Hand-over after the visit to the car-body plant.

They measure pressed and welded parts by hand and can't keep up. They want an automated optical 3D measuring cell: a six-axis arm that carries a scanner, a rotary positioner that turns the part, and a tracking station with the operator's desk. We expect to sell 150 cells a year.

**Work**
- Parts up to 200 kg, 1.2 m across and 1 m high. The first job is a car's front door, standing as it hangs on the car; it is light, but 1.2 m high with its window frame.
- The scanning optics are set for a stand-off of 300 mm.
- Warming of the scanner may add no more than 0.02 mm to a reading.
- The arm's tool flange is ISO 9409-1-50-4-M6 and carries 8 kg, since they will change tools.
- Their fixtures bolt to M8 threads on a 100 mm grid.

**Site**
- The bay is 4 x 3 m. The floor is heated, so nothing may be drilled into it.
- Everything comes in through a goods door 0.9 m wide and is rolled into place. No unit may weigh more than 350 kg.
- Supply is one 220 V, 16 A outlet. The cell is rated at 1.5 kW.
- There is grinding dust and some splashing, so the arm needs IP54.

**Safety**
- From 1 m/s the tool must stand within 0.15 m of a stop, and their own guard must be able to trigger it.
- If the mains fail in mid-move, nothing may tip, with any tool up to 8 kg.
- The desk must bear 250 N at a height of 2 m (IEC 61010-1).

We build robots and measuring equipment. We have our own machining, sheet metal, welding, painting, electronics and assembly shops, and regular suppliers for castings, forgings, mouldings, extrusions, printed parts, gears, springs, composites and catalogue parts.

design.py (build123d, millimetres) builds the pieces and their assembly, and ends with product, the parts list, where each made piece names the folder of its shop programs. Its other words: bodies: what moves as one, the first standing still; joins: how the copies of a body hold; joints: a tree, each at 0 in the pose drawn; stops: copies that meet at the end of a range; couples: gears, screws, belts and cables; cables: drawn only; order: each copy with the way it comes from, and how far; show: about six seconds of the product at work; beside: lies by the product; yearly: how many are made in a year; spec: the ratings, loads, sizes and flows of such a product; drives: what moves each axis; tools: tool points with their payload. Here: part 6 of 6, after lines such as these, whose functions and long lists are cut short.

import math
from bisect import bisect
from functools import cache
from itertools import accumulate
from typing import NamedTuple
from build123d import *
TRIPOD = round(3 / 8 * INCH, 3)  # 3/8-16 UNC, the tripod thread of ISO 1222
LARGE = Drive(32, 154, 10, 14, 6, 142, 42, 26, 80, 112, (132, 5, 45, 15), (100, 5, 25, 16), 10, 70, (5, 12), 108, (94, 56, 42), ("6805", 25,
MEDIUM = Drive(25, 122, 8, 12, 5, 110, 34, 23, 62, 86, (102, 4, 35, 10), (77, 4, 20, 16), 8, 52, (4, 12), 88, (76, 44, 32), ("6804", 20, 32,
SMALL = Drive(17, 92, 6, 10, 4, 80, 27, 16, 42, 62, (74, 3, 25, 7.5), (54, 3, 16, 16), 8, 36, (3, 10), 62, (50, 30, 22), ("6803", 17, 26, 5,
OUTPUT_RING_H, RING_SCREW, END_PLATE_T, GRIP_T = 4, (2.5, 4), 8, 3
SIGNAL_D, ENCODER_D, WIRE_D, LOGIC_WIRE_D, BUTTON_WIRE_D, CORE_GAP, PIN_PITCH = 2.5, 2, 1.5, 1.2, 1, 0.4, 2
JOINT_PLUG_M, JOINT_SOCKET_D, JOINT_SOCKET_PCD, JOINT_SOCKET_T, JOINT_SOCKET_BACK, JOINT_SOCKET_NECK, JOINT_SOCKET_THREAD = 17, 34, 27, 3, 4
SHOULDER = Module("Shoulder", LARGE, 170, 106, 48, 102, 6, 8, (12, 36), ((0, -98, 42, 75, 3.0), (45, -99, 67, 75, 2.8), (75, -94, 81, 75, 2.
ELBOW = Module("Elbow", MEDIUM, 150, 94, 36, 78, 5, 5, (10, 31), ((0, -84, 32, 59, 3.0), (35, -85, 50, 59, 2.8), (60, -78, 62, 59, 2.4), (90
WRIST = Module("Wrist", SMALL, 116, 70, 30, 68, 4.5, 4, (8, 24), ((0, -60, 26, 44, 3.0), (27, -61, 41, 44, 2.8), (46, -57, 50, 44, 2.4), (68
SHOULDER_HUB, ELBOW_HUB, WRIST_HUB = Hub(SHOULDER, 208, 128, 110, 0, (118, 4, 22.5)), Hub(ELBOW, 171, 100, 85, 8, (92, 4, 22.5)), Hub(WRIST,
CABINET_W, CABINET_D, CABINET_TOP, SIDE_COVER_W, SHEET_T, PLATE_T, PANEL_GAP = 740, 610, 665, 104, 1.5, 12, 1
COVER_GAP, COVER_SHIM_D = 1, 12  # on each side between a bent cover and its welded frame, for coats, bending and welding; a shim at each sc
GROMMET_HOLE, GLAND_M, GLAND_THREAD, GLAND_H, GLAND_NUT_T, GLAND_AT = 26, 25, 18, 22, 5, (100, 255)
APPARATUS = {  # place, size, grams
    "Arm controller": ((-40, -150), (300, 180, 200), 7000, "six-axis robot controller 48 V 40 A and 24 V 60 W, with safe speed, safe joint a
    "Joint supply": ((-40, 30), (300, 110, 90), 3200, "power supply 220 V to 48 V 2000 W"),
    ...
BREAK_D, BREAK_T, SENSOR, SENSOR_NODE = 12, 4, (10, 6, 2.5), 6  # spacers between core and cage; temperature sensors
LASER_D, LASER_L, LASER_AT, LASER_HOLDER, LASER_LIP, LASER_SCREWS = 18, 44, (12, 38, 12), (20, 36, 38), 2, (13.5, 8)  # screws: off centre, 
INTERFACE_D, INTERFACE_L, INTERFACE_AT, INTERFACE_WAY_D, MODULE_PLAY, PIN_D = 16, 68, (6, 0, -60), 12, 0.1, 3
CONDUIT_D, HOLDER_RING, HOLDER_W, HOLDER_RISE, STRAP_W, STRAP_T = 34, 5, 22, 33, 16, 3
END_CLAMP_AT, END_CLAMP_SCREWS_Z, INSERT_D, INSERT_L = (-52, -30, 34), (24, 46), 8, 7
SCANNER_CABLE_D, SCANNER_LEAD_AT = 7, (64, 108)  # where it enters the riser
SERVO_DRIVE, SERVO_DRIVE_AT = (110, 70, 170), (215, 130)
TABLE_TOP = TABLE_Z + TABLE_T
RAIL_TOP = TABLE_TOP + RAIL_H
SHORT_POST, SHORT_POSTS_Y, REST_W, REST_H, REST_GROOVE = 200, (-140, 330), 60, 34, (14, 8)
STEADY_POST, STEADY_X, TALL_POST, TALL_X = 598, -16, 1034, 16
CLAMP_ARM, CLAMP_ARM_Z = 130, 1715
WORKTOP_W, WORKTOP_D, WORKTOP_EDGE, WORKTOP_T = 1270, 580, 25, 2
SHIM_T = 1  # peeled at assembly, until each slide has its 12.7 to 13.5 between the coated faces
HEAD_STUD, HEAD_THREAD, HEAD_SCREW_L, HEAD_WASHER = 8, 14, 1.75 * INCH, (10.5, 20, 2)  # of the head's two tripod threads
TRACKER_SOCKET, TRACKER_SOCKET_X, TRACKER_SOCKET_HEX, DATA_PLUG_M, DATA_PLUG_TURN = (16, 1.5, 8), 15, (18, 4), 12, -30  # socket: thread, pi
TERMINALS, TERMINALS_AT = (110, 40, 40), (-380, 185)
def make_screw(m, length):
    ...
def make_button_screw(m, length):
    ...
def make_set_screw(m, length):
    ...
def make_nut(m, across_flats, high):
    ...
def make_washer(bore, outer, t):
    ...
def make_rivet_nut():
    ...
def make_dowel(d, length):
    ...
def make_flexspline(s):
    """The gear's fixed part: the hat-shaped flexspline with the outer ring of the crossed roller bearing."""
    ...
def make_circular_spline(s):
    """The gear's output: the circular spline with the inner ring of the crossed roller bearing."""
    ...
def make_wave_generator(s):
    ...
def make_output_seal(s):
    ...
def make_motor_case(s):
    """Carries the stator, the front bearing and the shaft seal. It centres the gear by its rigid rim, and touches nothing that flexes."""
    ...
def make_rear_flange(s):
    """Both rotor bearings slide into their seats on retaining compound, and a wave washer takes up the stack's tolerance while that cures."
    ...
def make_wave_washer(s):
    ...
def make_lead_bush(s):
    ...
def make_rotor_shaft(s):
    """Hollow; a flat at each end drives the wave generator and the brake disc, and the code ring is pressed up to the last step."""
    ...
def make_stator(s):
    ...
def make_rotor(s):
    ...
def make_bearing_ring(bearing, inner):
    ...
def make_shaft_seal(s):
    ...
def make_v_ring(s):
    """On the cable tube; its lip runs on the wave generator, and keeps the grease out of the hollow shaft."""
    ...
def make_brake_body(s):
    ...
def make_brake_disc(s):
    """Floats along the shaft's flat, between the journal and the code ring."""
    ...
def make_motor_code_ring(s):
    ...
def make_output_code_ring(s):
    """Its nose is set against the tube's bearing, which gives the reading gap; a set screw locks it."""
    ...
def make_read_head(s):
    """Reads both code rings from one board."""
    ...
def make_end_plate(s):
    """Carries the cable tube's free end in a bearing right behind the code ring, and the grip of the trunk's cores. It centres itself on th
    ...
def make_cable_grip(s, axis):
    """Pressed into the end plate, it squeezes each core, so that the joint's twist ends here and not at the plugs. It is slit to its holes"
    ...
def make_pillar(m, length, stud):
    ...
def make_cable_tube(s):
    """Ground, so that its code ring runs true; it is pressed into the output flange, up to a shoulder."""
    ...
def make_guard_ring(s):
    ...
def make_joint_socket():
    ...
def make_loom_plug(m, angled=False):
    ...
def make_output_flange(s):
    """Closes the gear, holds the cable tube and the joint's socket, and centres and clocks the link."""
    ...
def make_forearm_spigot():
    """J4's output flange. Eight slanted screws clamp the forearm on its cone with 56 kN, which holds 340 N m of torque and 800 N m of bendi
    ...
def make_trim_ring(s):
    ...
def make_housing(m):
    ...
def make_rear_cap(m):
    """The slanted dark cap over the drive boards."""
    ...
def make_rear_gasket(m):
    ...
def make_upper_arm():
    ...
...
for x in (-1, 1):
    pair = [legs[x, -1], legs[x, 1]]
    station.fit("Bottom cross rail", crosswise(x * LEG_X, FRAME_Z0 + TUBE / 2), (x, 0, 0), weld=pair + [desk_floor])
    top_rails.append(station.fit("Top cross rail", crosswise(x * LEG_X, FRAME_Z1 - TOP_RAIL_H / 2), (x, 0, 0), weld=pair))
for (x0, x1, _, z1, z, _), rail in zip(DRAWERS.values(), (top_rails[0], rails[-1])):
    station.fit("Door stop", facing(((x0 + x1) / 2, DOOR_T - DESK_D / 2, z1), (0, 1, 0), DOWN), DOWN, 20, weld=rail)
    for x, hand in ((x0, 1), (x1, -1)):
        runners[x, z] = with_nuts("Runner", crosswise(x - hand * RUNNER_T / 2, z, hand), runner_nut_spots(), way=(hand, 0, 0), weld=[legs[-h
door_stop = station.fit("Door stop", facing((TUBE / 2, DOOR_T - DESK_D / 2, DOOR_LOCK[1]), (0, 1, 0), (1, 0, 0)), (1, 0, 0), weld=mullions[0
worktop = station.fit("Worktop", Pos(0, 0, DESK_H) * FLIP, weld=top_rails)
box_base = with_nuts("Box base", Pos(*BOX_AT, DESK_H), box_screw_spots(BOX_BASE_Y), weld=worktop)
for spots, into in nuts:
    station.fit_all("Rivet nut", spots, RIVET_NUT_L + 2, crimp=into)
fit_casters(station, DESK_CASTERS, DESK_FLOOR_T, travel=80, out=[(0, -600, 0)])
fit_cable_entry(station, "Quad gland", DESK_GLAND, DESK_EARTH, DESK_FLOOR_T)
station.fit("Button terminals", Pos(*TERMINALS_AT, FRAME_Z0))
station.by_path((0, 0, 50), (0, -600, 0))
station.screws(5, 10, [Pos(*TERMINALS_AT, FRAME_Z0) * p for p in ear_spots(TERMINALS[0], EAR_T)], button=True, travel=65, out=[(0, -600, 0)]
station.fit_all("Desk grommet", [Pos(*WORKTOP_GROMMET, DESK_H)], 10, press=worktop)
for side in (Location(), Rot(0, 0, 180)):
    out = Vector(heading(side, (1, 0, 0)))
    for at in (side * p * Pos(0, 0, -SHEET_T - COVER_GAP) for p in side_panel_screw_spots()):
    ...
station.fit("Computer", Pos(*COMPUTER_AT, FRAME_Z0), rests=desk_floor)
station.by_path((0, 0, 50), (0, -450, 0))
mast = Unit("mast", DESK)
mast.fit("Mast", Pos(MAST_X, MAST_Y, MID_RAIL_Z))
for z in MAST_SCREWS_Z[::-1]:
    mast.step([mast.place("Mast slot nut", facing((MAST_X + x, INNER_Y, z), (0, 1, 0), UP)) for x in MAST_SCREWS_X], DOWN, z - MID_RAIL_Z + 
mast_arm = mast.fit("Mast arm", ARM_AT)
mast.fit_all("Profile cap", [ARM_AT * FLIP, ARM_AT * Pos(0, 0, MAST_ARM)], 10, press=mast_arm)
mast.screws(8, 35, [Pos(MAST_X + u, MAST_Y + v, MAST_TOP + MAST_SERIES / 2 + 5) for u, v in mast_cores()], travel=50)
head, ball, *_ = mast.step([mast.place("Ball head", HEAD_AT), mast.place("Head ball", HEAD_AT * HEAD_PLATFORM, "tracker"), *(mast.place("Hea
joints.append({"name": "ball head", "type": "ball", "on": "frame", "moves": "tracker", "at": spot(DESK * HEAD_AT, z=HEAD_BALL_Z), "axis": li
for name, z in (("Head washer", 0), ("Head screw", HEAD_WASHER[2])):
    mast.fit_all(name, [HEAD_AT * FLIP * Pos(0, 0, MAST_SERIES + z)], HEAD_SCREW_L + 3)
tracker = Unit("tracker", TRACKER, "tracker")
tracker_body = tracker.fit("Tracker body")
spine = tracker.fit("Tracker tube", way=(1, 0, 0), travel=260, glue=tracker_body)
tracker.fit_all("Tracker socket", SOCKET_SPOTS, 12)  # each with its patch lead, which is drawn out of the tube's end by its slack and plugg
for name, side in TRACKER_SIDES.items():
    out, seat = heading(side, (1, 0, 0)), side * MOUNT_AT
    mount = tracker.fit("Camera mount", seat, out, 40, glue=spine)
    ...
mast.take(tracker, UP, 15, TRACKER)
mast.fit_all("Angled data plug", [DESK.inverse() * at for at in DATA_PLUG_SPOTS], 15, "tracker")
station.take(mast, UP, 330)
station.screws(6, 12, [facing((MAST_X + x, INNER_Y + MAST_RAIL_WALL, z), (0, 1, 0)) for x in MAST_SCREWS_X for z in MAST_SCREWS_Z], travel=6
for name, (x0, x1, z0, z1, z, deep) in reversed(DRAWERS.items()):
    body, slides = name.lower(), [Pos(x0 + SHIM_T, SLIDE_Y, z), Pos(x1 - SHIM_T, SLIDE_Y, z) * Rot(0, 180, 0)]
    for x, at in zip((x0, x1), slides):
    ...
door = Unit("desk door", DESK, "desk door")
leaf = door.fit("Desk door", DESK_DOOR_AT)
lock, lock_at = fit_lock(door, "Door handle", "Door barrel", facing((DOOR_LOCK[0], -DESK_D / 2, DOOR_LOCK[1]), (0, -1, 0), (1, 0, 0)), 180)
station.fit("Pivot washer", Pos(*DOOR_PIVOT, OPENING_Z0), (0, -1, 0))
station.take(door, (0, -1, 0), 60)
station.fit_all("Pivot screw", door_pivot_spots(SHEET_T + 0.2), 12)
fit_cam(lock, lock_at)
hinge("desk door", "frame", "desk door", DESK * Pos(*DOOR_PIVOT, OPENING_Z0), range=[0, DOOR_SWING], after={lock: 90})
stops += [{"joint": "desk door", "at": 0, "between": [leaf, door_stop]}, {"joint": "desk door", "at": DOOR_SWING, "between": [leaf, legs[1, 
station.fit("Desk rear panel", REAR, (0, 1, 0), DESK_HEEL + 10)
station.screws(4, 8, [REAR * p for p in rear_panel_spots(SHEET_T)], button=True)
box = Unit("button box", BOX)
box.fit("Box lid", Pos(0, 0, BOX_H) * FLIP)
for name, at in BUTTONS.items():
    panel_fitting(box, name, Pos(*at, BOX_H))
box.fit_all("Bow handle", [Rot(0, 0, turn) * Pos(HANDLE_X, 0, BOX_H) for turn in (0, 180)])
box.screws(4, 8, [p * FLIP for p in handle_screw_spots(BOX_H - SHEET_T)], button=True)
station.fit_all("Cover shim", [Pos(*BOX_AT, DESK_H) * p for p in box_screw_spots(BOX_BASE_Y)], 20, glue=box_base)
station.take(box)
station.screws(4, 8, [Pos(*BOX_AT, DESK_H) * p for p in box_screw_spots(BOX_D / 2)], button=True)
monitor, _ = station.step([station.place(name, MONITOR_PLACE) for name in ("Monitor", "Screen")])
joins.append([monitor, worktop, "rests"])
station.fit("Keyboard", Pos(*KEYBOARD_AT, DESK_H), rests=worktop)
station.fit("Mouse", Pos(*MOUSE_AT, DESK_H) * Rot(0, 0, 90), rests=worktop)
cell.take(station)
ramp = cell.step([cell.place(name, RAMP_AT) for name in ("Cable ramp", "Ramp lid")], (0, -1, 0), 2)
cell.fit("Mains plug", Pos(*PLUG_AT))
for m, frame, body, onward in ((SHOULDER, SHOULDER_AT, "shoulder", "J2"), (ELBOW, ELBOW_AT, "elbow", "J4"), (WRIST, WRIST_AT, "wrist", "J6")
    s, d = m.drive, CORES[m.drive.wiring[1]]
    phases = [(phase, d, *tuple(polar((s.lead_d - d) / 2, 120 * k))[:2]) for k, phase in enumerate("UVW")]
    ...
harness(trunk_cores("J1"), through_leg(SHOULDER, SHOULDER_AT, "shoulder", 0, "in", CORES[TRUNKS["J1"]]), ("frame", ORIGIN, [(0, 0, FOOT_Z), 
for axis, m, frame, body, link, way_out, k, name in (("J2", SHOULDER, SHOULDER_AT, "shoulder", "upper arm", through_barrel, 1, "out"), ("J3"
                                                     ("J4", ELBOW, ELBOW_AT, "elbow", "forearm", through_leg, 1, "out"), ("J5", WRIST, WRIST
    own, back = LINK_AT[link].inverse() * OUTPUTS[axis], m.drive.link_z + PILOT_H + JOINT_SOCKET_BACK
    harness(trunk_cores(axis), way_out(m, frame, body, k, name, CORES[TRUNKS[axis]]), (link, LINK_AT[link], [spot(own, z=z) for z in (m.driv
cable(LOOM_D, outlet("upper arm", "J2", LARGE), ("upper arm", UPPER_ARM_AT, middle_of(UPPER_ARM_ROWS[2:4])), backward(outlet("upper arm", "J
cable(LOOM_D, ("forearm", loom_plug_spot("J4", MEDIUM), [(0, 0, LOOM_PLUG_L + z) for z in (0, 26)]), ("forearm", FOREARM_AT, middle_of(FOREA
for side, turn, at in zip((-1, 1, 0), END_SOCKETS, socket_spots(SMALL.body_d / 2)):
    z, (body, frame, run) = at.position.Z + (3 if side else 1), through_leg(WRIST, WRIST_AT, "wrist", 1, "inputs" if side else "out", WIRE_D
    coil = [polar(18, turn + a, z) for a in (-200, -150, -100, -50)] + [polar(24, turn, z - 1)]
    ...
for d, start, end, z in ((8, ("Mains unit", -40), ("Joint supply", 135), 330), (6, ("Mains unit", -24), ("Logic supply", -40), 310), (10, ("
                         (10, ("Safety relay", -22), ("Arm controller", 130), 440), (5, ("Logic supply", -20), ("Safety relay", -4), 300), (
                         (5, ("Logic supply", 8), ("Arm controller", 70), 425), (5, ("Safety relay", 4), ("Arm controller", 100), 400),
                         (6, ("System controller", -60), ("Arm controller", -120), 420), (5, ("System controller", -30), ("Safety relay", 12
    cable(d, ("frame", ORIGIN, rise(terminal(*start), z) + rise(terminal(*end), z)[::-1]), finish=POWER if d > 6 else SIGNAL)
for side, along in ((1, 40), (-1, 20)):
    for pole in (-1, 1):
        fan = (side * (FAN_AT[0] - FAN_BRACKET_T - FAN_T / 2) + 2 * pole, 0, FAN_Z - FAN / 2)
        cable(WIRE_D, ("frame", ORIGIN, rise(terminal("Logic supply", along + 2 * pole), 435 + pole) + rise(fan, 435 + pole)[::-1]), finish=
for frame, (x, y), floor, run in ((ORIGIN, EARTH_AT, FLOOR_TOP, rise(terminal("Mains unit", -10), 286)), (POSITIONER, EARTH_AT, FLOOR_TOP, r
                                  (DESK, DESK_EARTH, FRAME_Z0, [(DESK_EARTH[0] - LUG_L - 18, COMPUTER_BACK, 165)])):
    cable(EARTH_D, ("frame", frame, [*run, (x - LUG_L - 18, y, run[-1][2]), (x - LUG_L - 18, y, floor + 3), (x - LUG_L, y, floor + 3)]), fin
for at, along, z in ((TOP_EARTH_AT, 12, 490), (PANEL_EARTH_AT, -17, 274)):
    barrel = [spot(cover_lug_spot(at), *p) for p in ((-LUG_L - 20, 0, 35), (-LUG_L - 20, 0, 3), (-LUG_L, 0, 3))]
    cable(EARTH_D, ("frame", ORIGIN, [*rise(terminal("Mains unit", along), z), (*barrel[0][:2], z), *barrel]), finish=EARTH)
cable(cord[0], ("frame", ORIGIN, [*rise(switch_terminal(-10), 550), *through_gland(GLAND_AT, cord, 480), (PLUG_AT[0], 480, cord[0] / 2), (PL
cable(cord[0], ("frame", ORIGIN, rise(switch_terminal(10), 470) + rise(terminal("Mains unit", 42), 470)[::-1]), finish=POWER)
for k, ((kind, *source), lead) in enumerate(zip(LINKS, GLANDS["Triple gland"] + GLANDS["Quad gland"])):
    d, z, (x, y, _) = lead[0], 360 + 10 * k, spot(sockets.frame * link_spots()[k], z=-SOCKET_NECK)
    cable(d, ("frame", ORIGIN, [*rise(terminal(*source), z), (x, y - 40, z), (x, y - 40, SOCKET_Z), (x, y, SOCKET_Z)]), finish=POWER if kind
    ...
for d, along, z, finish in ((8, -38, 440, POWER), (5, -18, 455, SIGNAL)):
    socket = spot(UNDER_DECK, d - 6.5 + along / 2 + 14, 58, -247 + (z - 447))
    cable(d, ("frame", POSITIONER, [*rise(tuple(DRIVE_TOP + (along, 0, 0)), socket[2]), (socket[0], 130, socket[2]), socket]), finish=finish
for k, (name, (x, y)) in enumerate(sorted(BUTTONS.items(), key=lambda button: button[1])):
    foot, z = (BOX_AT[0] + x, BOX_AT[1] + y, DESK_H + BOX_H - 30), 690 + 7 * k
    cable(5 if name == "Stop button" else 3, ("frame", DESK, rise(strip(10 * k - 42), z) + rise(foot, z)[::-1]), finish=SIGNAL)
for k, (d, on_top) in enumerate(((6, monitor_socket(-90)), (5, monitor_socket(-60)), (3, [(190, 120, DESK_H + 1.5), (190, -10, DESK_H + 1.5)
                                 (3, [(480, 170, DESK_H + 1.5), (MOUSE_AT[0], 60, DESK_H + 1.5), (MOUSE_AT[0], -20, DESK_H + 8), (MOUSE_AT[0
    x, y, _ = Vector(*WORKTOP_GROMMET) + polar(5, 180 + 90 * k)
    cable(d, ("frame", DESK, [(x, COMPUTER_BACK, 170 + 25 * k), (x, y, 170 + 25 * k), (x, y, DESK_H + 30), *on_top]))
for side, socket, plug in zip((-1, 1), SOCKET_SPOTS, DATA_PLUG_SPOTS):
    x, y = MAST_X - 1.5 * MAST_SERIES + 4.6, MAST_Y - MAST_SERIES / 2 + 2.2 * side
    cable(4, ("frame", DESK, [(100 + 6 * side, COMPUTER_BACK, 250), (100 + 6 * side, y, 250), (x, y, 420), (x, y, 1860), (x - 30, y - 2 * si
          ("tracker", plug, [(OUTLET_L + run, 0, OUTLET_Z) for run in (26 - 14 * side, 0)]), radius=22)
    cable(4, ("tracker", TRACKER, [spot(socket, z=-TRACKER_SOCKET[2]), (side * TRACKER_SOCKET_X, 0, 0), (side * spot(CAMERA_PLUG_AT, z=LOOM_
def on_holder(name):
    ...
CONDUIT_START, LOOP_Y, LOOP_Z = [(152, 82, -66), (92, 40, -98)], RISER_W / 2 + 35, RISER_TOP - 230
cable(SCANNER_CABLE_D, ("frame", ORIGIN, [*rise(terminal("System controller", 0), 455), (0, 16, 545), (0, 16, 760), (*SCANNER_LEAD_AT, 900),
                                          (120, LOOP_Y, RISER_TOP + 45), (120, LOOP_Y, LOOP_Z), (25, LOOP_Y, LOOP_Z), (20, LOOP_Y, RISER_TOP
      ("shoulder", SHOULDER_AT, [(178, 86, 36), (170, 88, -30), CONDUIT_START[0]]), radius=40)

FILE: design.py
hanging_cable(CONDUIT_D, ("shoulder", SHOULDER_AT, [*CONDUIT_START, (12, -28, -112)]), on_holder("Lower arm strap"), ("upper arm", UPPER_ARM_AT, [(310, -186, 102)]), on_holder("Upper arm strap"),
              ("upper arm", UPPER_ARM_AT, [(563, -92, 108)]), ("elbow", ELBOW_AT, [(-70, 30, 90)]), on_holder("Elbow strap"), on_holder("Rear forearm strap"), on_holder("Front forearm strap"),
              ("forearm", FOREARM_AT, [(660, -150, 80), (742, -164, 22), (748, -142, -45)]), ("wrist", WRIST_AT, [(92, -76, -34), (114, -23, -72), (138, 33, -66)]),
              ("tool", TOOL_AT, [(-62, -24, -2), (*END_CLAMP_AT[:2], END_CLAMP_AT[2] - 12), (*END_CLAMP_AT[:2], END_CLAMP_AT[2] + 8)]))
COUPLER = [(-104, -42, 128 + 10 * k) for k in (-1, 0, 4, 5)]
hanging_cable(SCANNER_CABLE_D, ("tool", TOOL_AT, [*((*END_CLAMP_AT[:2], END_CLAMP_AT[2] + z) for z in (8, 20)), (-78, -38, 88), *COUPLER[:2]]))
cable(2 * SCANNER_CABLE_D, ("tool", TOOL_AT, COUPLER[1:3]), finish="black plastic")
hanging_cable(SCANNER_CABLE_D, ("tool", TOOL_AT, [*COUPLER[2:], (-96, -18, 218)]), ("tool", CAGE * INTERFACE_SPOT, [(0, 0, INTERFACE_L + 18), (0, 0, INTERFACE_L)]))
for side, camera, laser in zip((-1, 1), camera_spots(), laser_spots()):
    (x, _, z), turn = INTERFACE_AT, INTERFACE_AT[0] + 7
    cable(SIGNAL_D, ("tool", CAGE, [(x, 2 * side, z + 2), (turn, 2 * side, z + 2), (turn, 24 * side, z + 2), (4, 24 * side, -24), spot(camera, z=-48), spot(camera, z=-3)]))
    cable(SIGNAL_D, ("tool", CAGE, [(x, 2 * side, z - 2), (turn, 2 * side, z - 2), (turn, 36 * side, z - 2), spot(laser, z=-18), spot(laser)]))
for side, sensor in zip((-1, 1), sensor_spots()):
    (x, _, z), lead = INTERFACE_AT, [spot(sensor, SENSOR[0] / 2 + out, 0, SENSOR[2] / 2 + out / 2) for out in (12, 0)]
    cable(WIRE_D, ("tool", CAGE, [(x, 5.5 * side, z), (x + 3, 5.5 * side, z), (x + 3, 18 * side, z), *lead]))

if __name__ == "__main__":
    assembly = Compound(children=[
        *[at * make_housing(SHOULDER) for at in places["Shoulder housing"]],  # Shoulder housing
        *[at * make_rotor_shaft(LARGE) for at in places["Rotor shaft 32"]],  # Rotor shaft 32
        *[at * make_rotor(LARGE) for at in places["Rotor 32"]],  # Rotor 32
        *[at * make_bearing_ring(LARGE.bearing, True) for at in places["Inner ring 6805"]],  # Inner ring 6805
        *[at * make_bearing_ring(LARGE.bearing, False) for at in places["Outer ring 6805"]],  # Outer ring 6805
        *[at * make_motor_case(LARGE) for at in places["Motor case 32"]],  # Motor case 32
        *[at * make_stator(LARGE) for at in places["Stator 32"]],  # Stator 32
        *[at * make_wave_washer(LARGE) for at in places["Wave washer 32"]],  # Wave washer 32
        *[at * make_rear_flange(LARGE) for at in places["Rear flange 32"]],  # Rear flange 32
        *[at * make_shaft_seal(LARGE) for at in places["Shaft seal 32"]],  # Shaft seal 32
        *[at * make_brake_body(LARGE) for at in places["Brake 32"]],  # Brake 32
        *[at * make_brake_disc(LARGE) for at in places["Brake disc 32"]],  # Brake disc 32
        *[at * make_lead_bush(LARGE) for at in places["Lead bush 32"]],  # Lead bush 32
        *[at * make_screw(4, 20) for at in places["Screw M4x20"]],  # Screw M4x20
        *[at * make_pillar(4, 25, 18) for at in places["Pillar M4x25 stud 18"]],  # Pillar M4x25 stud 18
        *[at * make_motor_code_ring(LARGE) for at in places["Motor code ring 32"]],  # Motor code ring 32
        *[at * make_flexspline(LARGE) for at in places["Flexspline 32"]],  # Flexspline 32
        *[at * make_circular_spline(LARGE) for at in places["Circular spline 32"]],  # Circular spline 32
        *[at * make_wave_generator(LARGE) for at in places["Wave generator 32"]],  # Wave generator 32
        *[at * make_output_seal(LARGE) for at in places["Output seal 32"]],  # Output seal 32
        *[at * make_dowel(5, 12) for at in places["Dowel 5x12"]],  # Dowel 5x12
        *[at * make_output_flange(LARGE) for at in places["Output flange 32"]],  # Output flange 32
        *[at * make_cable_tube(LARGE) for at in places["Cable tube 32"]],  # Cable tube 32
        *[at * make_guard_ring(LARGE) for at in places["Guard ring 32"]],  # Guard ring 32
        *[at * make_v_ring(LARGE) for at in places["V ring 32"]],  # V ring 32
        *[at * make_output_code_ring(LARGE) for at in places["Output code ring 32"]],  # Output code ring 32
        *[at * make_read_head(LARGE) for at in places["Read head 32"]],  # Read head 32
        *[at * make_bearing_ring(LARGE.tube_bearing, True) for at in places["Inner ring 6703"]],  # Inner ring 6703
        *[at * make_bearing_ring(LARGE.tube_bearing, False) for at in places["Outer ring 6703"]],  # Outer ring 6703
        *[at * make_set_screw(*RING_SCREW) for at in places["Set screw"]],  # Set screw
        *[at * make_end_plate(LARGE) for at in places["End plate 32"]],  # End plate 32
        *[at * make_cable_grip(LARGE, "J1") for at in places["Cable grip J1"]],  # Cable grip J1
        *[at * make_joint_socket() for at in places["Joint socket"]],  # Joint socket
        *[at * make_cable_grip(LARGE, "J2") for at in places["Cable grip J2"]],  # Cable grip J2
        *[at * make_screw(4, 8) for at in places["Screw M4x8"]],  # Screw M4x8
        *[at * make_trim_ring(LARGE) for at in places["Trim ring 32"]],  # Trim ring 32
        *[at * make_screw(5, 45) for at in places["Screw M5x45"]],  # Screw M5x45
        *[at * make_drive_board(LARGE) for at in places["Drive board 32"]],  # Drive board 32
        *[at * make_pillar(4, 12, 16) for at in places["Pillar M4x12 stud 16"]],  # Pillar M4x12 stud 16
        *[at * make_pillar(4, 36, 8) for at in places["Pillar M4x36 stud 8"]],  # Pillar M4x36 stud 8
        *[at * make_screw(4, 16) for at in places["Screw M4x16"]],  # Screw M4x16
        *[at * make_rear_gasket(SHOULDER) for at in places["Shoulder rear gasket"]],  # Shoulder rear gasket
        *[at * make_rear_cap(SHOULDER) for at in places["Shoulder rear cap"]],  # Shoulder rear cap
        *[at * make_screw(3, 10) for at in places["Screw M3x10"]],  # Screw M3x10
        *[at * make_foot() for at in places["Foot"]],  # Foot
        *[at * make_upper_arm() for at in places["Upper arm"]],  # Upper arm
        *[at * make_loom_plug(JOINT_PLUG_M, True) for at in places["Angled joint plug"]],  # Angled joint plug
        *[at * make_hub_gasket(SHOULDER_HUB) for at in places["Shoulder hub gasket"]],  # Shoulder hub gasket
        *[at * make_hub_cap(SHOULDER_HUB) for at in places["Shoulder hub cap"]],  # Shoulder hub cap
        *[at * make_screw(3, 8) for at in places["Screw M3x8"]],  # Screw M3x8
        *[at * make_housing(ELBOW) for at in places["Elbow housing"]],  # Elbow housing
        *[at * make_rotor_shaft(MEDIUM) for at in places["Rotor shaft 25"]],  # Rotor shaft 25
        *[at * make_rotor(MEDIUM) for at in places["Rotor 25"]],  # Rotor 25
        *[at * make_bearing_ring(MEDIUM.bearing, True) for at in places["Inner ring 6804"]],  # Inner ring 6804
        *[at * make_bearing_ring(MEDIUM.bearing, False) for at in places["Outer ring 6804"]],  # Outer ring 6804
        *[at * make_motor_case(MEDIUM) for at in places["Motor case 25"]],  # Motor case 25
        *[at * make_stator(MEDIUM) for at in places["Stator 25"]],  # Stator 25
        *[at * make_wave_washer(MEDIUM) for at in places["Wave washer 25"]],  # Wave washer 25
        *[at * make_rear_flange(MEDIUM) for at in places["Rear flange 25"]],  # Rear flange 25
        *[at * make_shaft_seal(MEDIUM) for at in places["Shaft seal 25"]],  # Shaft seal 25
        *[at * make_brake_body(MEDIUM) for at in places["Brake 25"]],  # Brake 25
        *[at * make_brake_disc(MEDIUM) for at in places["Brake disc 25"]],  # Brake disc 25
        *[at * make_lead_bush(MEDIUM) for at in places["Lead bush 25"]],  # Lead bush 25
        *[at * make_screw(3, 16) for at in places["Screw M3x16"]],  # Screw M3x16
        *[at * make_pillar(3, 22, 16) for at in places["Pillar M3x22 stud 16"]],  # Pillar M3x22 stud 16
        *[at * make_motor_code_ring(MEDIUM) for at in places["Motor code ring 25"]],  # Motor code ring 25
        *[at * make_flexspline(MEDIUM) for at in places["Flexspline 25"]],  # Flexspline 25
        *[at * make_circular_spline(MEDIUM) for at in places["Circular spline 25"]],  # Circular spline 25
        *[at * make_wave_generator(MEDIUM) for at in places["Wave generator 25"]],  # Wave generator 25
        *[at * make_output_seal(MEDIUM) for at in places["Output seal 25"]],  # Output seal 25
        *[at * make_forearm_spigot() for at in places["Forearm spigot"]],  # Forearm spigot
        *[at * make_dowel(4, 12) for at in places["Dowel 4x12"]],  # Dowel 4x12
        *[at * make_cable_tube(MEDIUM) for at in places["Cable tube 25"]],  # Cable tube 25
        *[at * make_guard_ring(MEDIUM) for at in places["Guard ring 25"]],  # Guard ring 25
        *[at * make_v_ring(MEDIUM) for at in places["V ring 25"]],  # V ring 25
        *[at * make_output_code_ring(MEDIUM) for at in places["Output code ring 25"]],  # Output code ring 25
        *[at * make_read_head(MEDIUM) for at in places["Read head 25"]],  # Read head 25
        *[at * make_bearing_ring(MEDIUM.tube_bearing, True) for at in places["Inner ring 6702"]],  # Inner ring 6702
        *[at * make_bearing_ring(MEDIUM.tube_bearing, False) for at in places["Outer ring 6702"]],  # Outer ring 6702
        *[at * make_end_plate(MEDIUM) for at in places["End plate 25"]],  # End plate 25
        *[at * make_cable_grip(MEDIUM, "J3") for at in places["Cable grip J3"]],  # Cable grip J3
        *[at * make_cable_grip(MEDIUM, "J4") for at in places["Cable grip J4"]],  # Cable grip J4
        *[at * make_trim_ring(MEDIUM) for at in places["Trim ring 25"]],  # Trim ring 25
        *[at * make_screw(4, 35) for at in places["Screw M4x35"]],  # Screw M4x35
        *[at * make_output_flange(MEDIUM) for at in places["Output flange 25"]],  # Output flange 25
        *[at * make_drive_board(MEDIUM) for at in places["Drive board 25"]],  # Drive board 25
        *[at * make_pillar(3, 10, 16) for at in places["Pillar M3x10 stud 16"]],  # Pillar M3x10 stud 16
        *[at * make_pillar(3, 31, 6) for at in places["Pillar M3x31 stud 6"]],  # Pillar M3x31 stud 6
        *[at * make_rear_gasket(ELBOW) for at in places["Elbow rear gasket"]],  # Elbow rear gasket
        *[at * make_rear_cap(ELBOW) for at in places["Elbow rear cap"]],  # Elbow rear cap
        *[at * make_screw(5, 25) for at in places["Screw M5x25"]],  # Screw M5x25
        *[at * make_hub_gasket(ELBOW_HUB) for at in places["Elbow hub gasket"]],  # Elbow hub gasket
        *[at * make_hub_cap(ELBOW_HUB) for at in places["Elbow hub cap"]],  # Elbow hub cap
        *[at * make_screw(4, 25) for at in places["Screw M4x25"]],  # Screw M4x25
        *[at * make_loom_plug(JOINT_PLUG_M) for at in places["Straight joint plug"]],  # Straight joint plug
        *[at * make_forearm() for at in places["Forearm"]],  # Forearm
        *[at * make_screw(5, 30) for at in places["Screw M5x30"]],  # Screw M5x30
        *[at * make_housing(WRIST) for at in places["Wrist housing"]],  # Wrist housing
        *[at * make_rotor_shaft(SMALL) for at in places["Rotor shaft 17"]],  # Rotor shaft 17
        *[at * make_rotor(SMALL) for at in places["Rotor 17"]],  # Rotor 17
        *[at * make_bearing_ring(SMALL.bearing, True) for at in places["Inner ring 6803"]],  # Inner ring 6803
        *[at * make_bearing_ring(SMALL.bearing, False) for at in places["Outer ring 6803"]],  # Outer ring 6803
        *[at * make_motor_case(SMALL) for at in places["Motor case 17"]],  # Motor case 17
        *[at * make_stator(SMALL) for at in places["Stator 17"]],  # Stator 17
        *[at * make_wave_washer(SMALL) for at in places["Wave washer 17"]],  # Wave washer 17
        *[at * make_rear_flange(SMALL) for at in places["Rear flange 17"]],  # Rear flange 17
        *[at * make_shaft_seal(SMALL) for at in places["Shaft seal 17"]],  # Shaft seal 17
        *[at * make_brake_body(SMALL) for at in places["Brake 17"]],  # Brake 17
        *[at * make_brake_disc(SMALL) for at in places["Brake disc 17"]],  # Brake disc 17
        *[at * make_lead_bush(SMALL) for at in places["Lead bush 17"]],  # Lead bush 17
        *[at * make_pillar(3, 19, 14) for at in places["Pillar M3x19 stud 14"]],  # Pillar M3x19 stud 14
        *[at * make_motor_code_ring(SMALL) for at in places["Motor code ring 17"]],  # Motor code ring 17
        *[at * make_flexspline(SMALL) for at in places["Flexspline 17"]],  # Flexspline 17
        *[at * make_circular_spline(SMALL) for at in places["Circular spline 17"]],  # Circular spline 17
        *[at * make_wave_generator(SMALL) for at in places["Wave generator 17"]],  # Wave generator 17
        *[at * make_output_seal(SMALL) for at in places["Output seal 17"]],  # Output seal 17
        *[at * make_dowel(3, 10) for at in places["Dowel 3x10"]],  # Dowel 3x10
        *[at * make_output_flange(SMALL) for at in places["Output flange 17"]],  # Output flange 17
        *[at * make_cable_tube(SMALL) for at in places["Cable tube 17"]],  # Cable tube 17
        *[at * make_guard_ring(SMALL) for at in places["Guard ring 17"]],  # Guard ring 17
        *[at * make_v_ring(SMALL) for at in places["V ring 17"]],  # V ring 17
        *[at * make_output_code_ring(SMALL) for at in places["Output code ring 17"]],  # Output code ring 17
        *[at * make_read_head(SMALL) for at in places["Read head 17"]],  # Read head 17
        *[at * make_bearing_ring(SMALL.tube_bearing, True) for at in places["Inner ring 6701"]],  # Inner ring 6701
        *[at * make_bearing_ring(SMALL.tube_bearing, False) for at in places["Outer ring 6701"]],  # Outer ring 6701
        *[at * make_end_plate(SMALL) for at in places["End plate 17"]],  # End plate 17
        *[at * make_cable_grip(SMALL, "J5") for at in places["Cable grip J5"]],  # Cable grip J5
        *[at * make_cable_grip(SMALL, "J6") for at in places["Cable grip J6"]],  # Cable grip J6
        *[at * make_trim_ring(SMALL) for at in places["Trim ring 17"]],  # Trim ring 17
        *[at * make_screw(3, 25) for at in places["Screw M3x25"]],  # Screw M3x25
        *[at * make_drive_board(SMALL) for at in places["Drive board 17"]],  # Drive board 17
        *[at * make_pillar(3, 8, 16) for at in places["Pillar M3x8 stud 16"]],  # Pillar M3x8 stud 16
        *[at * make_pillar(3, 24, 6) for at in places["Pillar M3x24 stud 6"]],  # Pillar M3x24 stud 6
        *[at * make_rear_gasket(WRIST) for at in places["Wrist rear gasket"]],  # Wrist rear gasket
        *[at * make_rear_cap(WRIST) for at in places["Wrist rear cap"]],  # Wrist rear cap
        *[at * make_hub_gasket(WRIST_HUB) for at in places["Wrist hub gasket"]],  # Wrist hub gasket
        *[at * make_hub_cap(WRIST_HUB) for at in places["Wrist hub cap"]],  # Wrist hub cap
        *[at * make_wrist_end() for at in places["Wrist end"]],  # Wrist end
        *[at * make_end_fitting(2.5) for at in places["Teach button"]],  # Teach button
        *[at * make_end_fitting(12) for at in places["Tool socket"]],  # Tool socket
        *[at * make_tool_flange() for at in places["Tool flange"]],  # Tool flange
        *[at * make_screw(4, 12) for at in places["Screw M4x12"]],  # Screw M4x12
        *[at * make_riser_plate(False) for at in places["Riser foot plate"]],  # Riser foot plate
        *[at * make_riser_half() for at in places["Riser half"]],  # Riser half
        *[at * make_riser_plate(True) for at in places["Riser top plate"]],  # Riser top plate
        *[at * make_dowel(8, 20) for at in places["Dowel 8x20"]],  # Dowel 8x20
        *[at * make_grommet(PLATE_T, SCANNER_CABLE_D) for at in places["Grommet"]],  # Grommet
        *[at * make_cabinet_floor() for at in places["Cabinet floor"]],  # Cabinet floor
        *[at * make_cabinet_post() for at in places["Cabinet post"]],  # Cabinet post
        *[at * make_robot_deck() for at in places["Robot deck"]],  # Robot deck
        *[at * make_caster() for at in places["Caster"]],  # Caster
        *[at * make_caster_wheel() for at in places["Caster wheel"]],  # Caster wheel
        *[at * make_caster_foot() for at in places["Caster foot"]],  # Caster foot
        *[at * make_screw(8, 20) for at in places["Screw M8x20"]],  # Screw M8x20
        *[at * make_washer(4.5, COVER_SHIM_D, COVER_GAP) for at in places["Cover shim"]],  # Cover shim
        *[at * make_screw(10, 25) for at in places["Screw M10x25"]],  # Screw M10x25
        *[at * make_ballast_plate() for at in places["Ballast plate"]],  # Ballast plate
        *[at * make_screw(8, 60) for at in places["Screw M8x60"]],  # Screw M8x60
        *[at * make_screw(8, 35) for at in places["Screw M8x35"]],  # Screw M8x35
        *[at * make_apparatus(*APPARATUS["Joint supply"][1]) for at in places["Joint supply"]],  # Joint supply
        *[at * make_screw(5, 12) for at in places["Screw M5x12"]],  # Screw M5x12
        *[at * make_apparatus(*ARM_CASE, True) for at in places["Arm controller"]],  # Arm controller
        *[at * make_apparatus(*APPARATUS["System controller"][1]) for at in places["System controller"]],  # System controller
        *[at * make_apparatus(*APPARATUS["Mains unit"][1]) for at in places["Mains unit"]],  # Mains unit
        *[at * make_apparatus(*APPARATUS["Logic supply"][1]) for at in places["Logic supply"]],  # Logic supply
        *[at * make_apparatus(*APPARATUS["Safety relay"][1]) for at in places["Safety relay"]],  # Safety relay
        *[at * make_gland("Triple gland") for at in places["Triple gland"]],  # Triple gland
        *[at * make_gland("Quad gland") for at in places["Quad gland"]],  # Quad gland
        *[at * make_gland_nut() for at in places["Gland nut"]],  # Gland nut
        *[at * make_gland("Cord gland") for at in places["Cord gland"]],  # Cord gland
        *[at * make_earth_lug() for at in places["Earth lug"]],  # Earth lug
        *[at * make_button_screw(6, 12) for at in places["Button screw M6x12"]],  # Button screw M6x12
        *[at * make_nut(6, 10, 5.2) for at in places["Nut M6"]],  # Nut M6
        *[at * make_screw(6, 12) for at in places["Screw M6x12"]],  # Screw M6x12
        *[at * make_fan_bracket() for at in places["Fan bracket"]],  # Fan bracket
        *[at * make_fan() for at in places["Fan"]],  # Fan
        *[at * make_fan_seal() for at in places["Fan seal"]],  # Fan seal
        *[at * make_top_cover(False) for at in places["Robot top cover"]],  # Robot top cover
        *[at * make_switch_block() for at in places["Main switch"]],  # Main switch
        *[at * make_switch_handle() for at in places["Switch handle"]],  # Switch handle
        *[at * make_panel(True) for at in places["Socket panel"]],  # Socket panel
        *[at * make_panel_socket() for at in places["Power socket"]],  # Power socket
        *[at * make_panel_socket() for at in places["Signal socket"]],  # Signal socket
        *[at * make_panel_socket() for at in places["Network socket"]],  # Network socket
        *[at * make_round_plug() for at in places["Power plug"]],  # Power plug
        *[at * make_round_plug() for at in places["Signal plug"]],  # Signal plug
        *[at * make_round_plug() for at in places["Network plug"]],  # Network plug
        *[at * make_round_plug() for at in places["Arm plug"]],  # Arm plug
        *[at * make_panel() for at in places["Panel"]],  # Panel
        *[at * make_button_screw(4, 8) for at in places["Button screw M4x8"]],  # Button screw M4x8
        *[at * make_side_cover() for at in places["Side cover"]],  # Side cover
        *[at * make_filter_mat() for at in places["Filter mat"]],  # Filter mat
        *[at * make_button_screw(5, 10) for at in places["Button screw M5x10"]],  # Button screw M5x10
        *[at * make_screw(8, 25) for at in places["Screw M8x25"]],  # Screw M8x25
        *[at * make_scanner_core() for at in places["Scanner core"]],  # Scanner core
        *[at * make_dowel(3, 8) for at in places["Dowel 3x8"]],  # Dowel 3x8
        *[at * make_washer(3.2, BREAK_D, BREAK_T) for at in places["Cage spacer"]],  # Cage spacer
        *[at * make_sensor() for at in places["Temperature sensor"]],  # Temperature sensor
        *[at * make_laser_holder() for at in places["Laser holder"]],  # Laser holder
        *[at * make_round_module(LASER_D, LASER_L) for at in places["Laser"]],  # Laser
        *[at * make_round_module(INTERFACE_D, INTERFACE_L) for at in places["Scanner interface"]],  # Scanner interface
        *[at * make_scanner_camera() for at in places["Scanner camera"]],  # Scanner camera
        *[at * make_cage_node() for at in places["Cage node"]],  # Cage node
        *[at * make_cage_strut() for at in places["Cage strut"]],  # Cage strut
        *[at * make_marker_pod() for at in places["Marker pod"]],  # Marker pod
        *[at * make_pod_screw() for at in places["Pod screw"]],  # Pod screw
        *[at * make_marker() for at in places["Marker"]],  # Marker
        *[at * make_bracket_stem() for at in places["Bracket stem"]],  # Bracket stem
        *[at * make_bracket_flange() for at in places["Bracket flange"]],  # Bracket flange
        *[at * make_screw(5, 16) for at in places["Screw M5x16"]],  # Screw M5x16
        *[at * make_dowel(6, 16) for at in places["Dowel 6x16"]],  # Dowel 6x16
        *[at * make_screw(6, 20) for at in places["Screw M6x20"]],  # Screw M6x20
        *[at * make_end_clamp() for at in places["End clamp"]],  # End clamp
        *[at * make_threaded_insert() for at in places["Threaded insert"]],  # Threaded insert
        *[at * make_clamp_knob() for at in places["Clamp knob"]],  # Clamp knob
        *[at * make_strap("Lower arm strap") for at in places["Lower arm strap"]],  # Lower arm strap
        *[at * make_conduit_holder() for at in places["Conduit holder"]],  # Conduit holder
        *[at * make_strap("Upper arm strap") for at in places["Upper arm strap"]],  # Upper arm strap
        *[at * make_strap("Elbow strap") for at in places["Elbow strap"]],  # Elbow strap
        *[at * make_strap("Rear forearm strap") for at in places["Rear forearm strap"]],  # Rear forearm strap
        *[at * make_strap("Front forearm strap") for at in places["Front forearm strap"]],  # Front forearm strap
        *[at * make_table_deck() for at in places["Table deck"]],  # Table deck
        *[at * make_table_servo() for at in places["Table servo"]],  # Table servo

        *[at * make_table_servo_shaft() for at in places["Table servo shaft"]],  # Table servo shaft
        *[at * make_pinion() for at in places["Pinion"]],  # Pinion
        *[at * make_pinion_washer() for at in places["Pinion washer"]],  # Pinion washer
        *[at * make_button_screw(6, 16) for at in places["Button screw M6x16"]],  # Button screw M6x16
        *[at * make_slewing_outer_ring() for at in places["Slewing outer ring"]],  # Slewing outer ring
        *[at * make_slewing_gear_ring() for at in places["Slewing gear ring"]],  # Slewing gear ring
        *[at * make_apparatus(*SERVO_DRIVE) for at in places["Servo drive"]],  # Servo drive
        *[at * make_top_cover(True) for at in places["Table top cover"]],  # Table top cover
        *[at * make_table_plate() for at in places["Table plate"]],  # Table plate
        *[at * make_puck() for at in places["Puck"]],  # Puck
        *[at * make_datum_post() for at in places["Datum post"]],  # Datum post
        *[at * make_rail(*RAILS["Steady rail"]) for at in places["Steady rail"]],  # Steady rail
        *[at * make_post(STEADY_POST) for at in places["Steady post"]],  # Steady post
        *[at * make_screw(8, 45) for at in places["Screw M8x45"]],  # Screw M8x45
        *[at * make_screw(8, 18) for at in places["Screw M8x18"]],  # Screw M8x18
        *[at * make_slot_nut(40, 8) for at in places["Slot nut M8"]],  # Slot nut M8
        *[at * make_gusset() for at in places["Gusset"]],  # Gusset
        *[at * make_rail(*RAILS["Middle rail"]) for at in places["Middle rail"]],  # Middle rail
        *[at * make_post(TALL_POST, CLAMP_ARM_Z - RAIL_TOP) for at in places["Tall post"]],  # Tall post
        *[at * make_rail(*RAILS["End rail"]) for at in places["End rail"]],  # End rail
        *[at * make_rail(*RAILS["Door rail"]) for at in places["Door rail"]],  # Door rail
        *[at * make_post(SHORT_POST) for at in places["Short post"]],  # Short post
        *[at * make_rail(*RAILS["Back rail"]) for at in places["Back rail"]],  # Back rail
        *[at * make_door_rest() for at in places["Door rest"]],  # Door rest
        *[at * make_screw(8, 30) for at in places["Screw M8x30"]],  # Screw M8x30
        *[at * make_post_cap() for at in places["Post cap"]],  # Post cap
        *[at * make_rod_holder() for at in places["Rod holder"]],  # Rod holder
        *[at * make_steady_rod() for at in places["Steady rod"]],  # Steady rod
        *[at * make_rod_cap() for at in places["Rod cap"]],  # Rod cap
        *[at * make_clamp_arm() for at in places["Clamp arm"]],  # Clamp arm
        *[at * make_washer(8.4, 24, 2) for at in places["Large washer"]],  # Large washer
        *[at * make_screw(8, 100) for at in places["Screw M8x100"]],  # Screw M8x100
        *[at * make_slot_nut(40, 6) for at in places["Slot nut M6"]],  # Slot nut M6
        *[at * make_door() for at in places["Door"]],  # Door
        *[at * make_toggle_clamp() for at in places["Toggle clamp"]],  # Toggle clamp
        *[at * make_clamp_lever() for at in places["Clamp lever"]],  # Clamp lever
        *[at * make_clamp_pad() for at in places["Clamp pad"]],  # Clamp pad
        *[at * make_screw(6, 14) for at in places["Screw M6x14"]],  # Screw M6x14
        *[at * make_desk_floor() for at in places["Desk floor"]],  # Desk floor
        *[at * make_desk_leg(*LEGS["Front left leg"]) for at in places["Front left leg"]],  # Front left leg
        *[at * make_desk_leg(*LEGS["Front right leg"]) for at in places["Front right leg"]],  # Front right leg
        *[at * make_desk_leg(*LEGS["Rear left leg"]) for at in places["Rear left leg"]],  # Rear left leg
        *[at * make_desk_leg(*LEGS["Rear right leg"]) for at in places["Rear right leg"]],  # Rear right leg
        *[at * make_member(*MEMBERS["Front bottom rail"]) for at in places["Front bottom rail"]],  # Front bottom rail
        *[at * make_member(*MEMBERS["Mullion"]) for at in places["Mullion"]],  # Mullion
        *[at * make_member(*MEMBERS["Front middle rail"]) for at in places["Front middle rail"]],  # Front middle rail
        *[at * make_member(*MEMBERS["Top rail"]) for at in places["Top rail"]],  # Top rail
        *[at * make_member(*MEMBERS["Rear bottom rail"]) for at in places["Rear bottom rail"]],  # Rear bottom rail
        *[at * make_member(*MEMBERS["Rear middle rail"]) for at in places["Rear middle rail"]],  # Rear middle rail
        *[at * make_member(*MEMBERS["Rear top rail"]) for at in places["Rear top rail"]],  # Rear top rail
        *[at * make_member(*MEMBERS["Bottom cross rail"]) for at in places["Bottom cross rail"]],  # Bottom cross rail
        *[at * make_member(*MEMBERS["Top cross rail"]) for at in places["Top cross rail"]],  # Top cross rail
        *[at * make_door_stop() for at in places["Door stop"]],  # Door stop
        *[at * make_runner() for at in places["Runner"]],  # Runner
        *[at * make_worktop() for at in places["Worktop"]],  # Worktop
        *[at * make_box_base() for at in places["Box base"]],  # Box base
        *[at * make_rivet_nut() for at in places["Rivet nut"]],  # Rivet nut
        *[at * make_grommet(2 * WORKTOP_T, GROMMET_HOLE - 6) for at in places["Desk grommet"]],  # Desk grommet
        *[at * make_desk_side_panel() for at in places["Desk side panel"]],  # Desk side panel
        *[at * make_apparatus(*TERMINALS) for at in places["Button terminals"]],  # Button terminals
        *[at * make_computer() for at in places["Computer"]],  # Computer
        *[at * make_mast() for at in places["Mast"]],  # Mast
        *[at * make_slot_nut(30, 6) for at in places["Mast slot nut"]],  # Mast slot nut
        *[at * make_mast_arm() for at in places["Mast arm"]],  # Mast arm
        *[at * make_profile_cap() for at in places["Profile cap"]],  # Profile cap
        *[at * make_ball_head() for at in places["Ball head"]],  # Ball head
        *[at * make_head_ball() for at in places["Head ball"]],  # Head ball
        *[at * make_head_knob() for at in places["Head knob"]],  # Head knob
        *[at * make_washer(*HEAD_WASHER) for at in places["Head washer"]],  # Head washer
        *[at * make_screw(TRIPOD, HEAD_SCREW_L) for at in places["Head screw"]],  # Head screw
        *[at * make_tracker_body() for at in places["Tracker body"]],  # Tracker body
        *[at * make_tracker_tube() for at in places["Tracker tube"]],  # Tracker tube
        *[at * make_tracker_socket() for at in places["Tracker socket"]],  # Tracker socket
        *[at * make_camera_mount() for at in places["Camera mount"]],  # Camera mount
        *[at * make_tracker_camera() for at in places["Tracker camera"]],  # Tracker camera
        *[at * make_loom_plug(DATA_PLUG_M) for at in places["Straight data plug"]],  # Straight data plug
        *[at * make_screw(3, 12) for at in places["Screw M3x12"]],  # Screw M3x12
        *[at * make_tracker_shell(1) for at in places["Tracker shell A"]],  # Tracker shell A
        *[at * make_tracker_shell(-1) for at in places["Tracker shell B"]],  # Tracker shell B
        *[at * make_tracker_end() for at in places["Tracker end"]],  # Tracker end
        *[at * make_loom_plug(DATA_PLUG_M, True) for at in places["Angled data plug"]],  # Angled data plug
        *[at * make_slide_track() for at in places["Slide track"]],  # Slide track
        *[at * make_washer(4.5, 18, SHIM_T) for at in places["Slide shim"]],  # Slide shim
        *[at * make_slide_bar() for at in places["Slide bar"]],  # Slide bar
        *[at * make_button_screw(4, 6) for at in places["Button screw M4x6"]],  # Button screw M4x6
        *[at * make_drawer_box("Deep drawer") for at in places["Deep drawer box"]],  # Deep drawer box
        *[at * make_drawer_front("Deep drawer") for at in places["Deep drawer front"]],  # Deep drawer front
        *[at * make_cam_lock() for at in places["Cam lock"]],  # Cam lock
        *[at * make_lock_barrel() for at in places["Lock barrel"]],  # Lock barrel
        *[at * make_ring_nut() for at in places["Ring nut"]],  # Ring nut
        *[at * make_lock_cam() for at in places["Lock cam"]],  # Lock cam
        *[at * make_drawer_box("Wide drawer") for at in places["Wide drawer box"]],  # Wide drawer box
        *[at * make_drawer_front("Wide drawer") for at in places["Wide drawer front"]],  # Wide drawer front
        *[at * make_desk_door() for at in places["Desk door"]],  # Desk door
        *[at * make_door_handle() for at in places["Door handle"]],  # Door handle
        *[at * make_lock_barrel() for at in places["Door barrel"]],  # Door barrel
        *[at * make_washer(6.2, 12, 1.9) for at in places["Pivot washer"]],  # Pivot washer
        *[at * make_pivot_screw() for at in places["Pivot screw"]],  # Pivot screw
        *[at * make_desk_rear_panel() for at in places["Desk rear panel"]],  # Desk rear panel
        *[at * make_box_lid() for at in places["Box lid"]],  # Box lid
        *[at * make_button(*BUTTON_LOOKS["Stop button"][2]) for at in places["Stop button"]],  # Stop button
        *[at * make_button(*BUTTON_LOOKS["Start button"][2]) for at in places["Start button"]],  # Start button
        *[at * make_button(*BUTTON_LOOKS["Reset button"][2]) for at in places["Reset button"]],  # Reset button
        *[at * make_button(*BUTTON_LOOKS["Pause button"][2]) for at in places["Pause button"]],  # Pause button
        *[at * make_button(*BUTTON_LOOKS["Mode switch"][2]) for at in places["Mode switch"]],  # Mode switch
        *[at * make_button(*BUTTON_LOOKS["Key switch"][2]) for at in places["Key switch"]],  # Key switch
        *[at * make_bow_handle() for at in places["Bow handle"]],  # Bow handle
        *[at * make_monitor() for at in places["Monitor"]],  # Monitor
        *[at * make_screen() for at in places["Screen"]],  # Screen
        *[at * make_keyboard() for at in places["Keyboard"]],  # Keyboard
        *[at * make_mouse() for at in places["Mouse"]],  # Mouse
        *[at * make_ramp(False) for at in places["Cable ramp"]],  # Cable ramp
        *[at * make_ramp(True) for at in places["Ramp lid"]],  # Ramp lid
        *[at * make_mains_plug() for at in places["Mains plug"]],  # Mains plug
    ])

product = {
    "name": "Automated 3D measurement cell",
    "yearly": 150,
    "pieces": pieces,
    "bodies": bodies,
    "joins": joins,
    "joints": joints,
    "couples": couples,
    "drives": drives,
    "stops": stops,
    "tools": [{"on": tool_flange, "at": spot(TOOL_AT), "payload_kg": 8}, {"on": table, "at": spot(POSITIONER, z=TABLE_TOP), "payload_kg": 200}],
    "cables": cables,
    "beside": ramp,
    "order": order + cell.steps,
    "show": [
        {"move": {"J1": -8, "J2": -10, "J3": 6, "J5": -6, "J6": 12}, "seconds": 0.6},
        {"move": {"J1": -24, "J2": -22, "J3": 22, "J4": 14, "J5": -12, "J6": -18}, "seconds": 0.8},
        {"move": {"J1": 22, "J2": -38, "J3": 20, "J4": -12, "J5": 10, "J6": 25}, "seconds": 0.9},
        {"move": {"table": 180}, "seconds": 3.6, "steady": True},
        {"move": {"J1": -4, "J2": -16, "J3": 20, "J4": 0, "J5": -4, "J6": 0}, "seconds": 0.8},
    ],
    "spec": {
        "grams": 830000,
        "volts": 220,
        "watts": 1500,
        "mates": [[tool_flange, "PCD 50"]],
    },
}
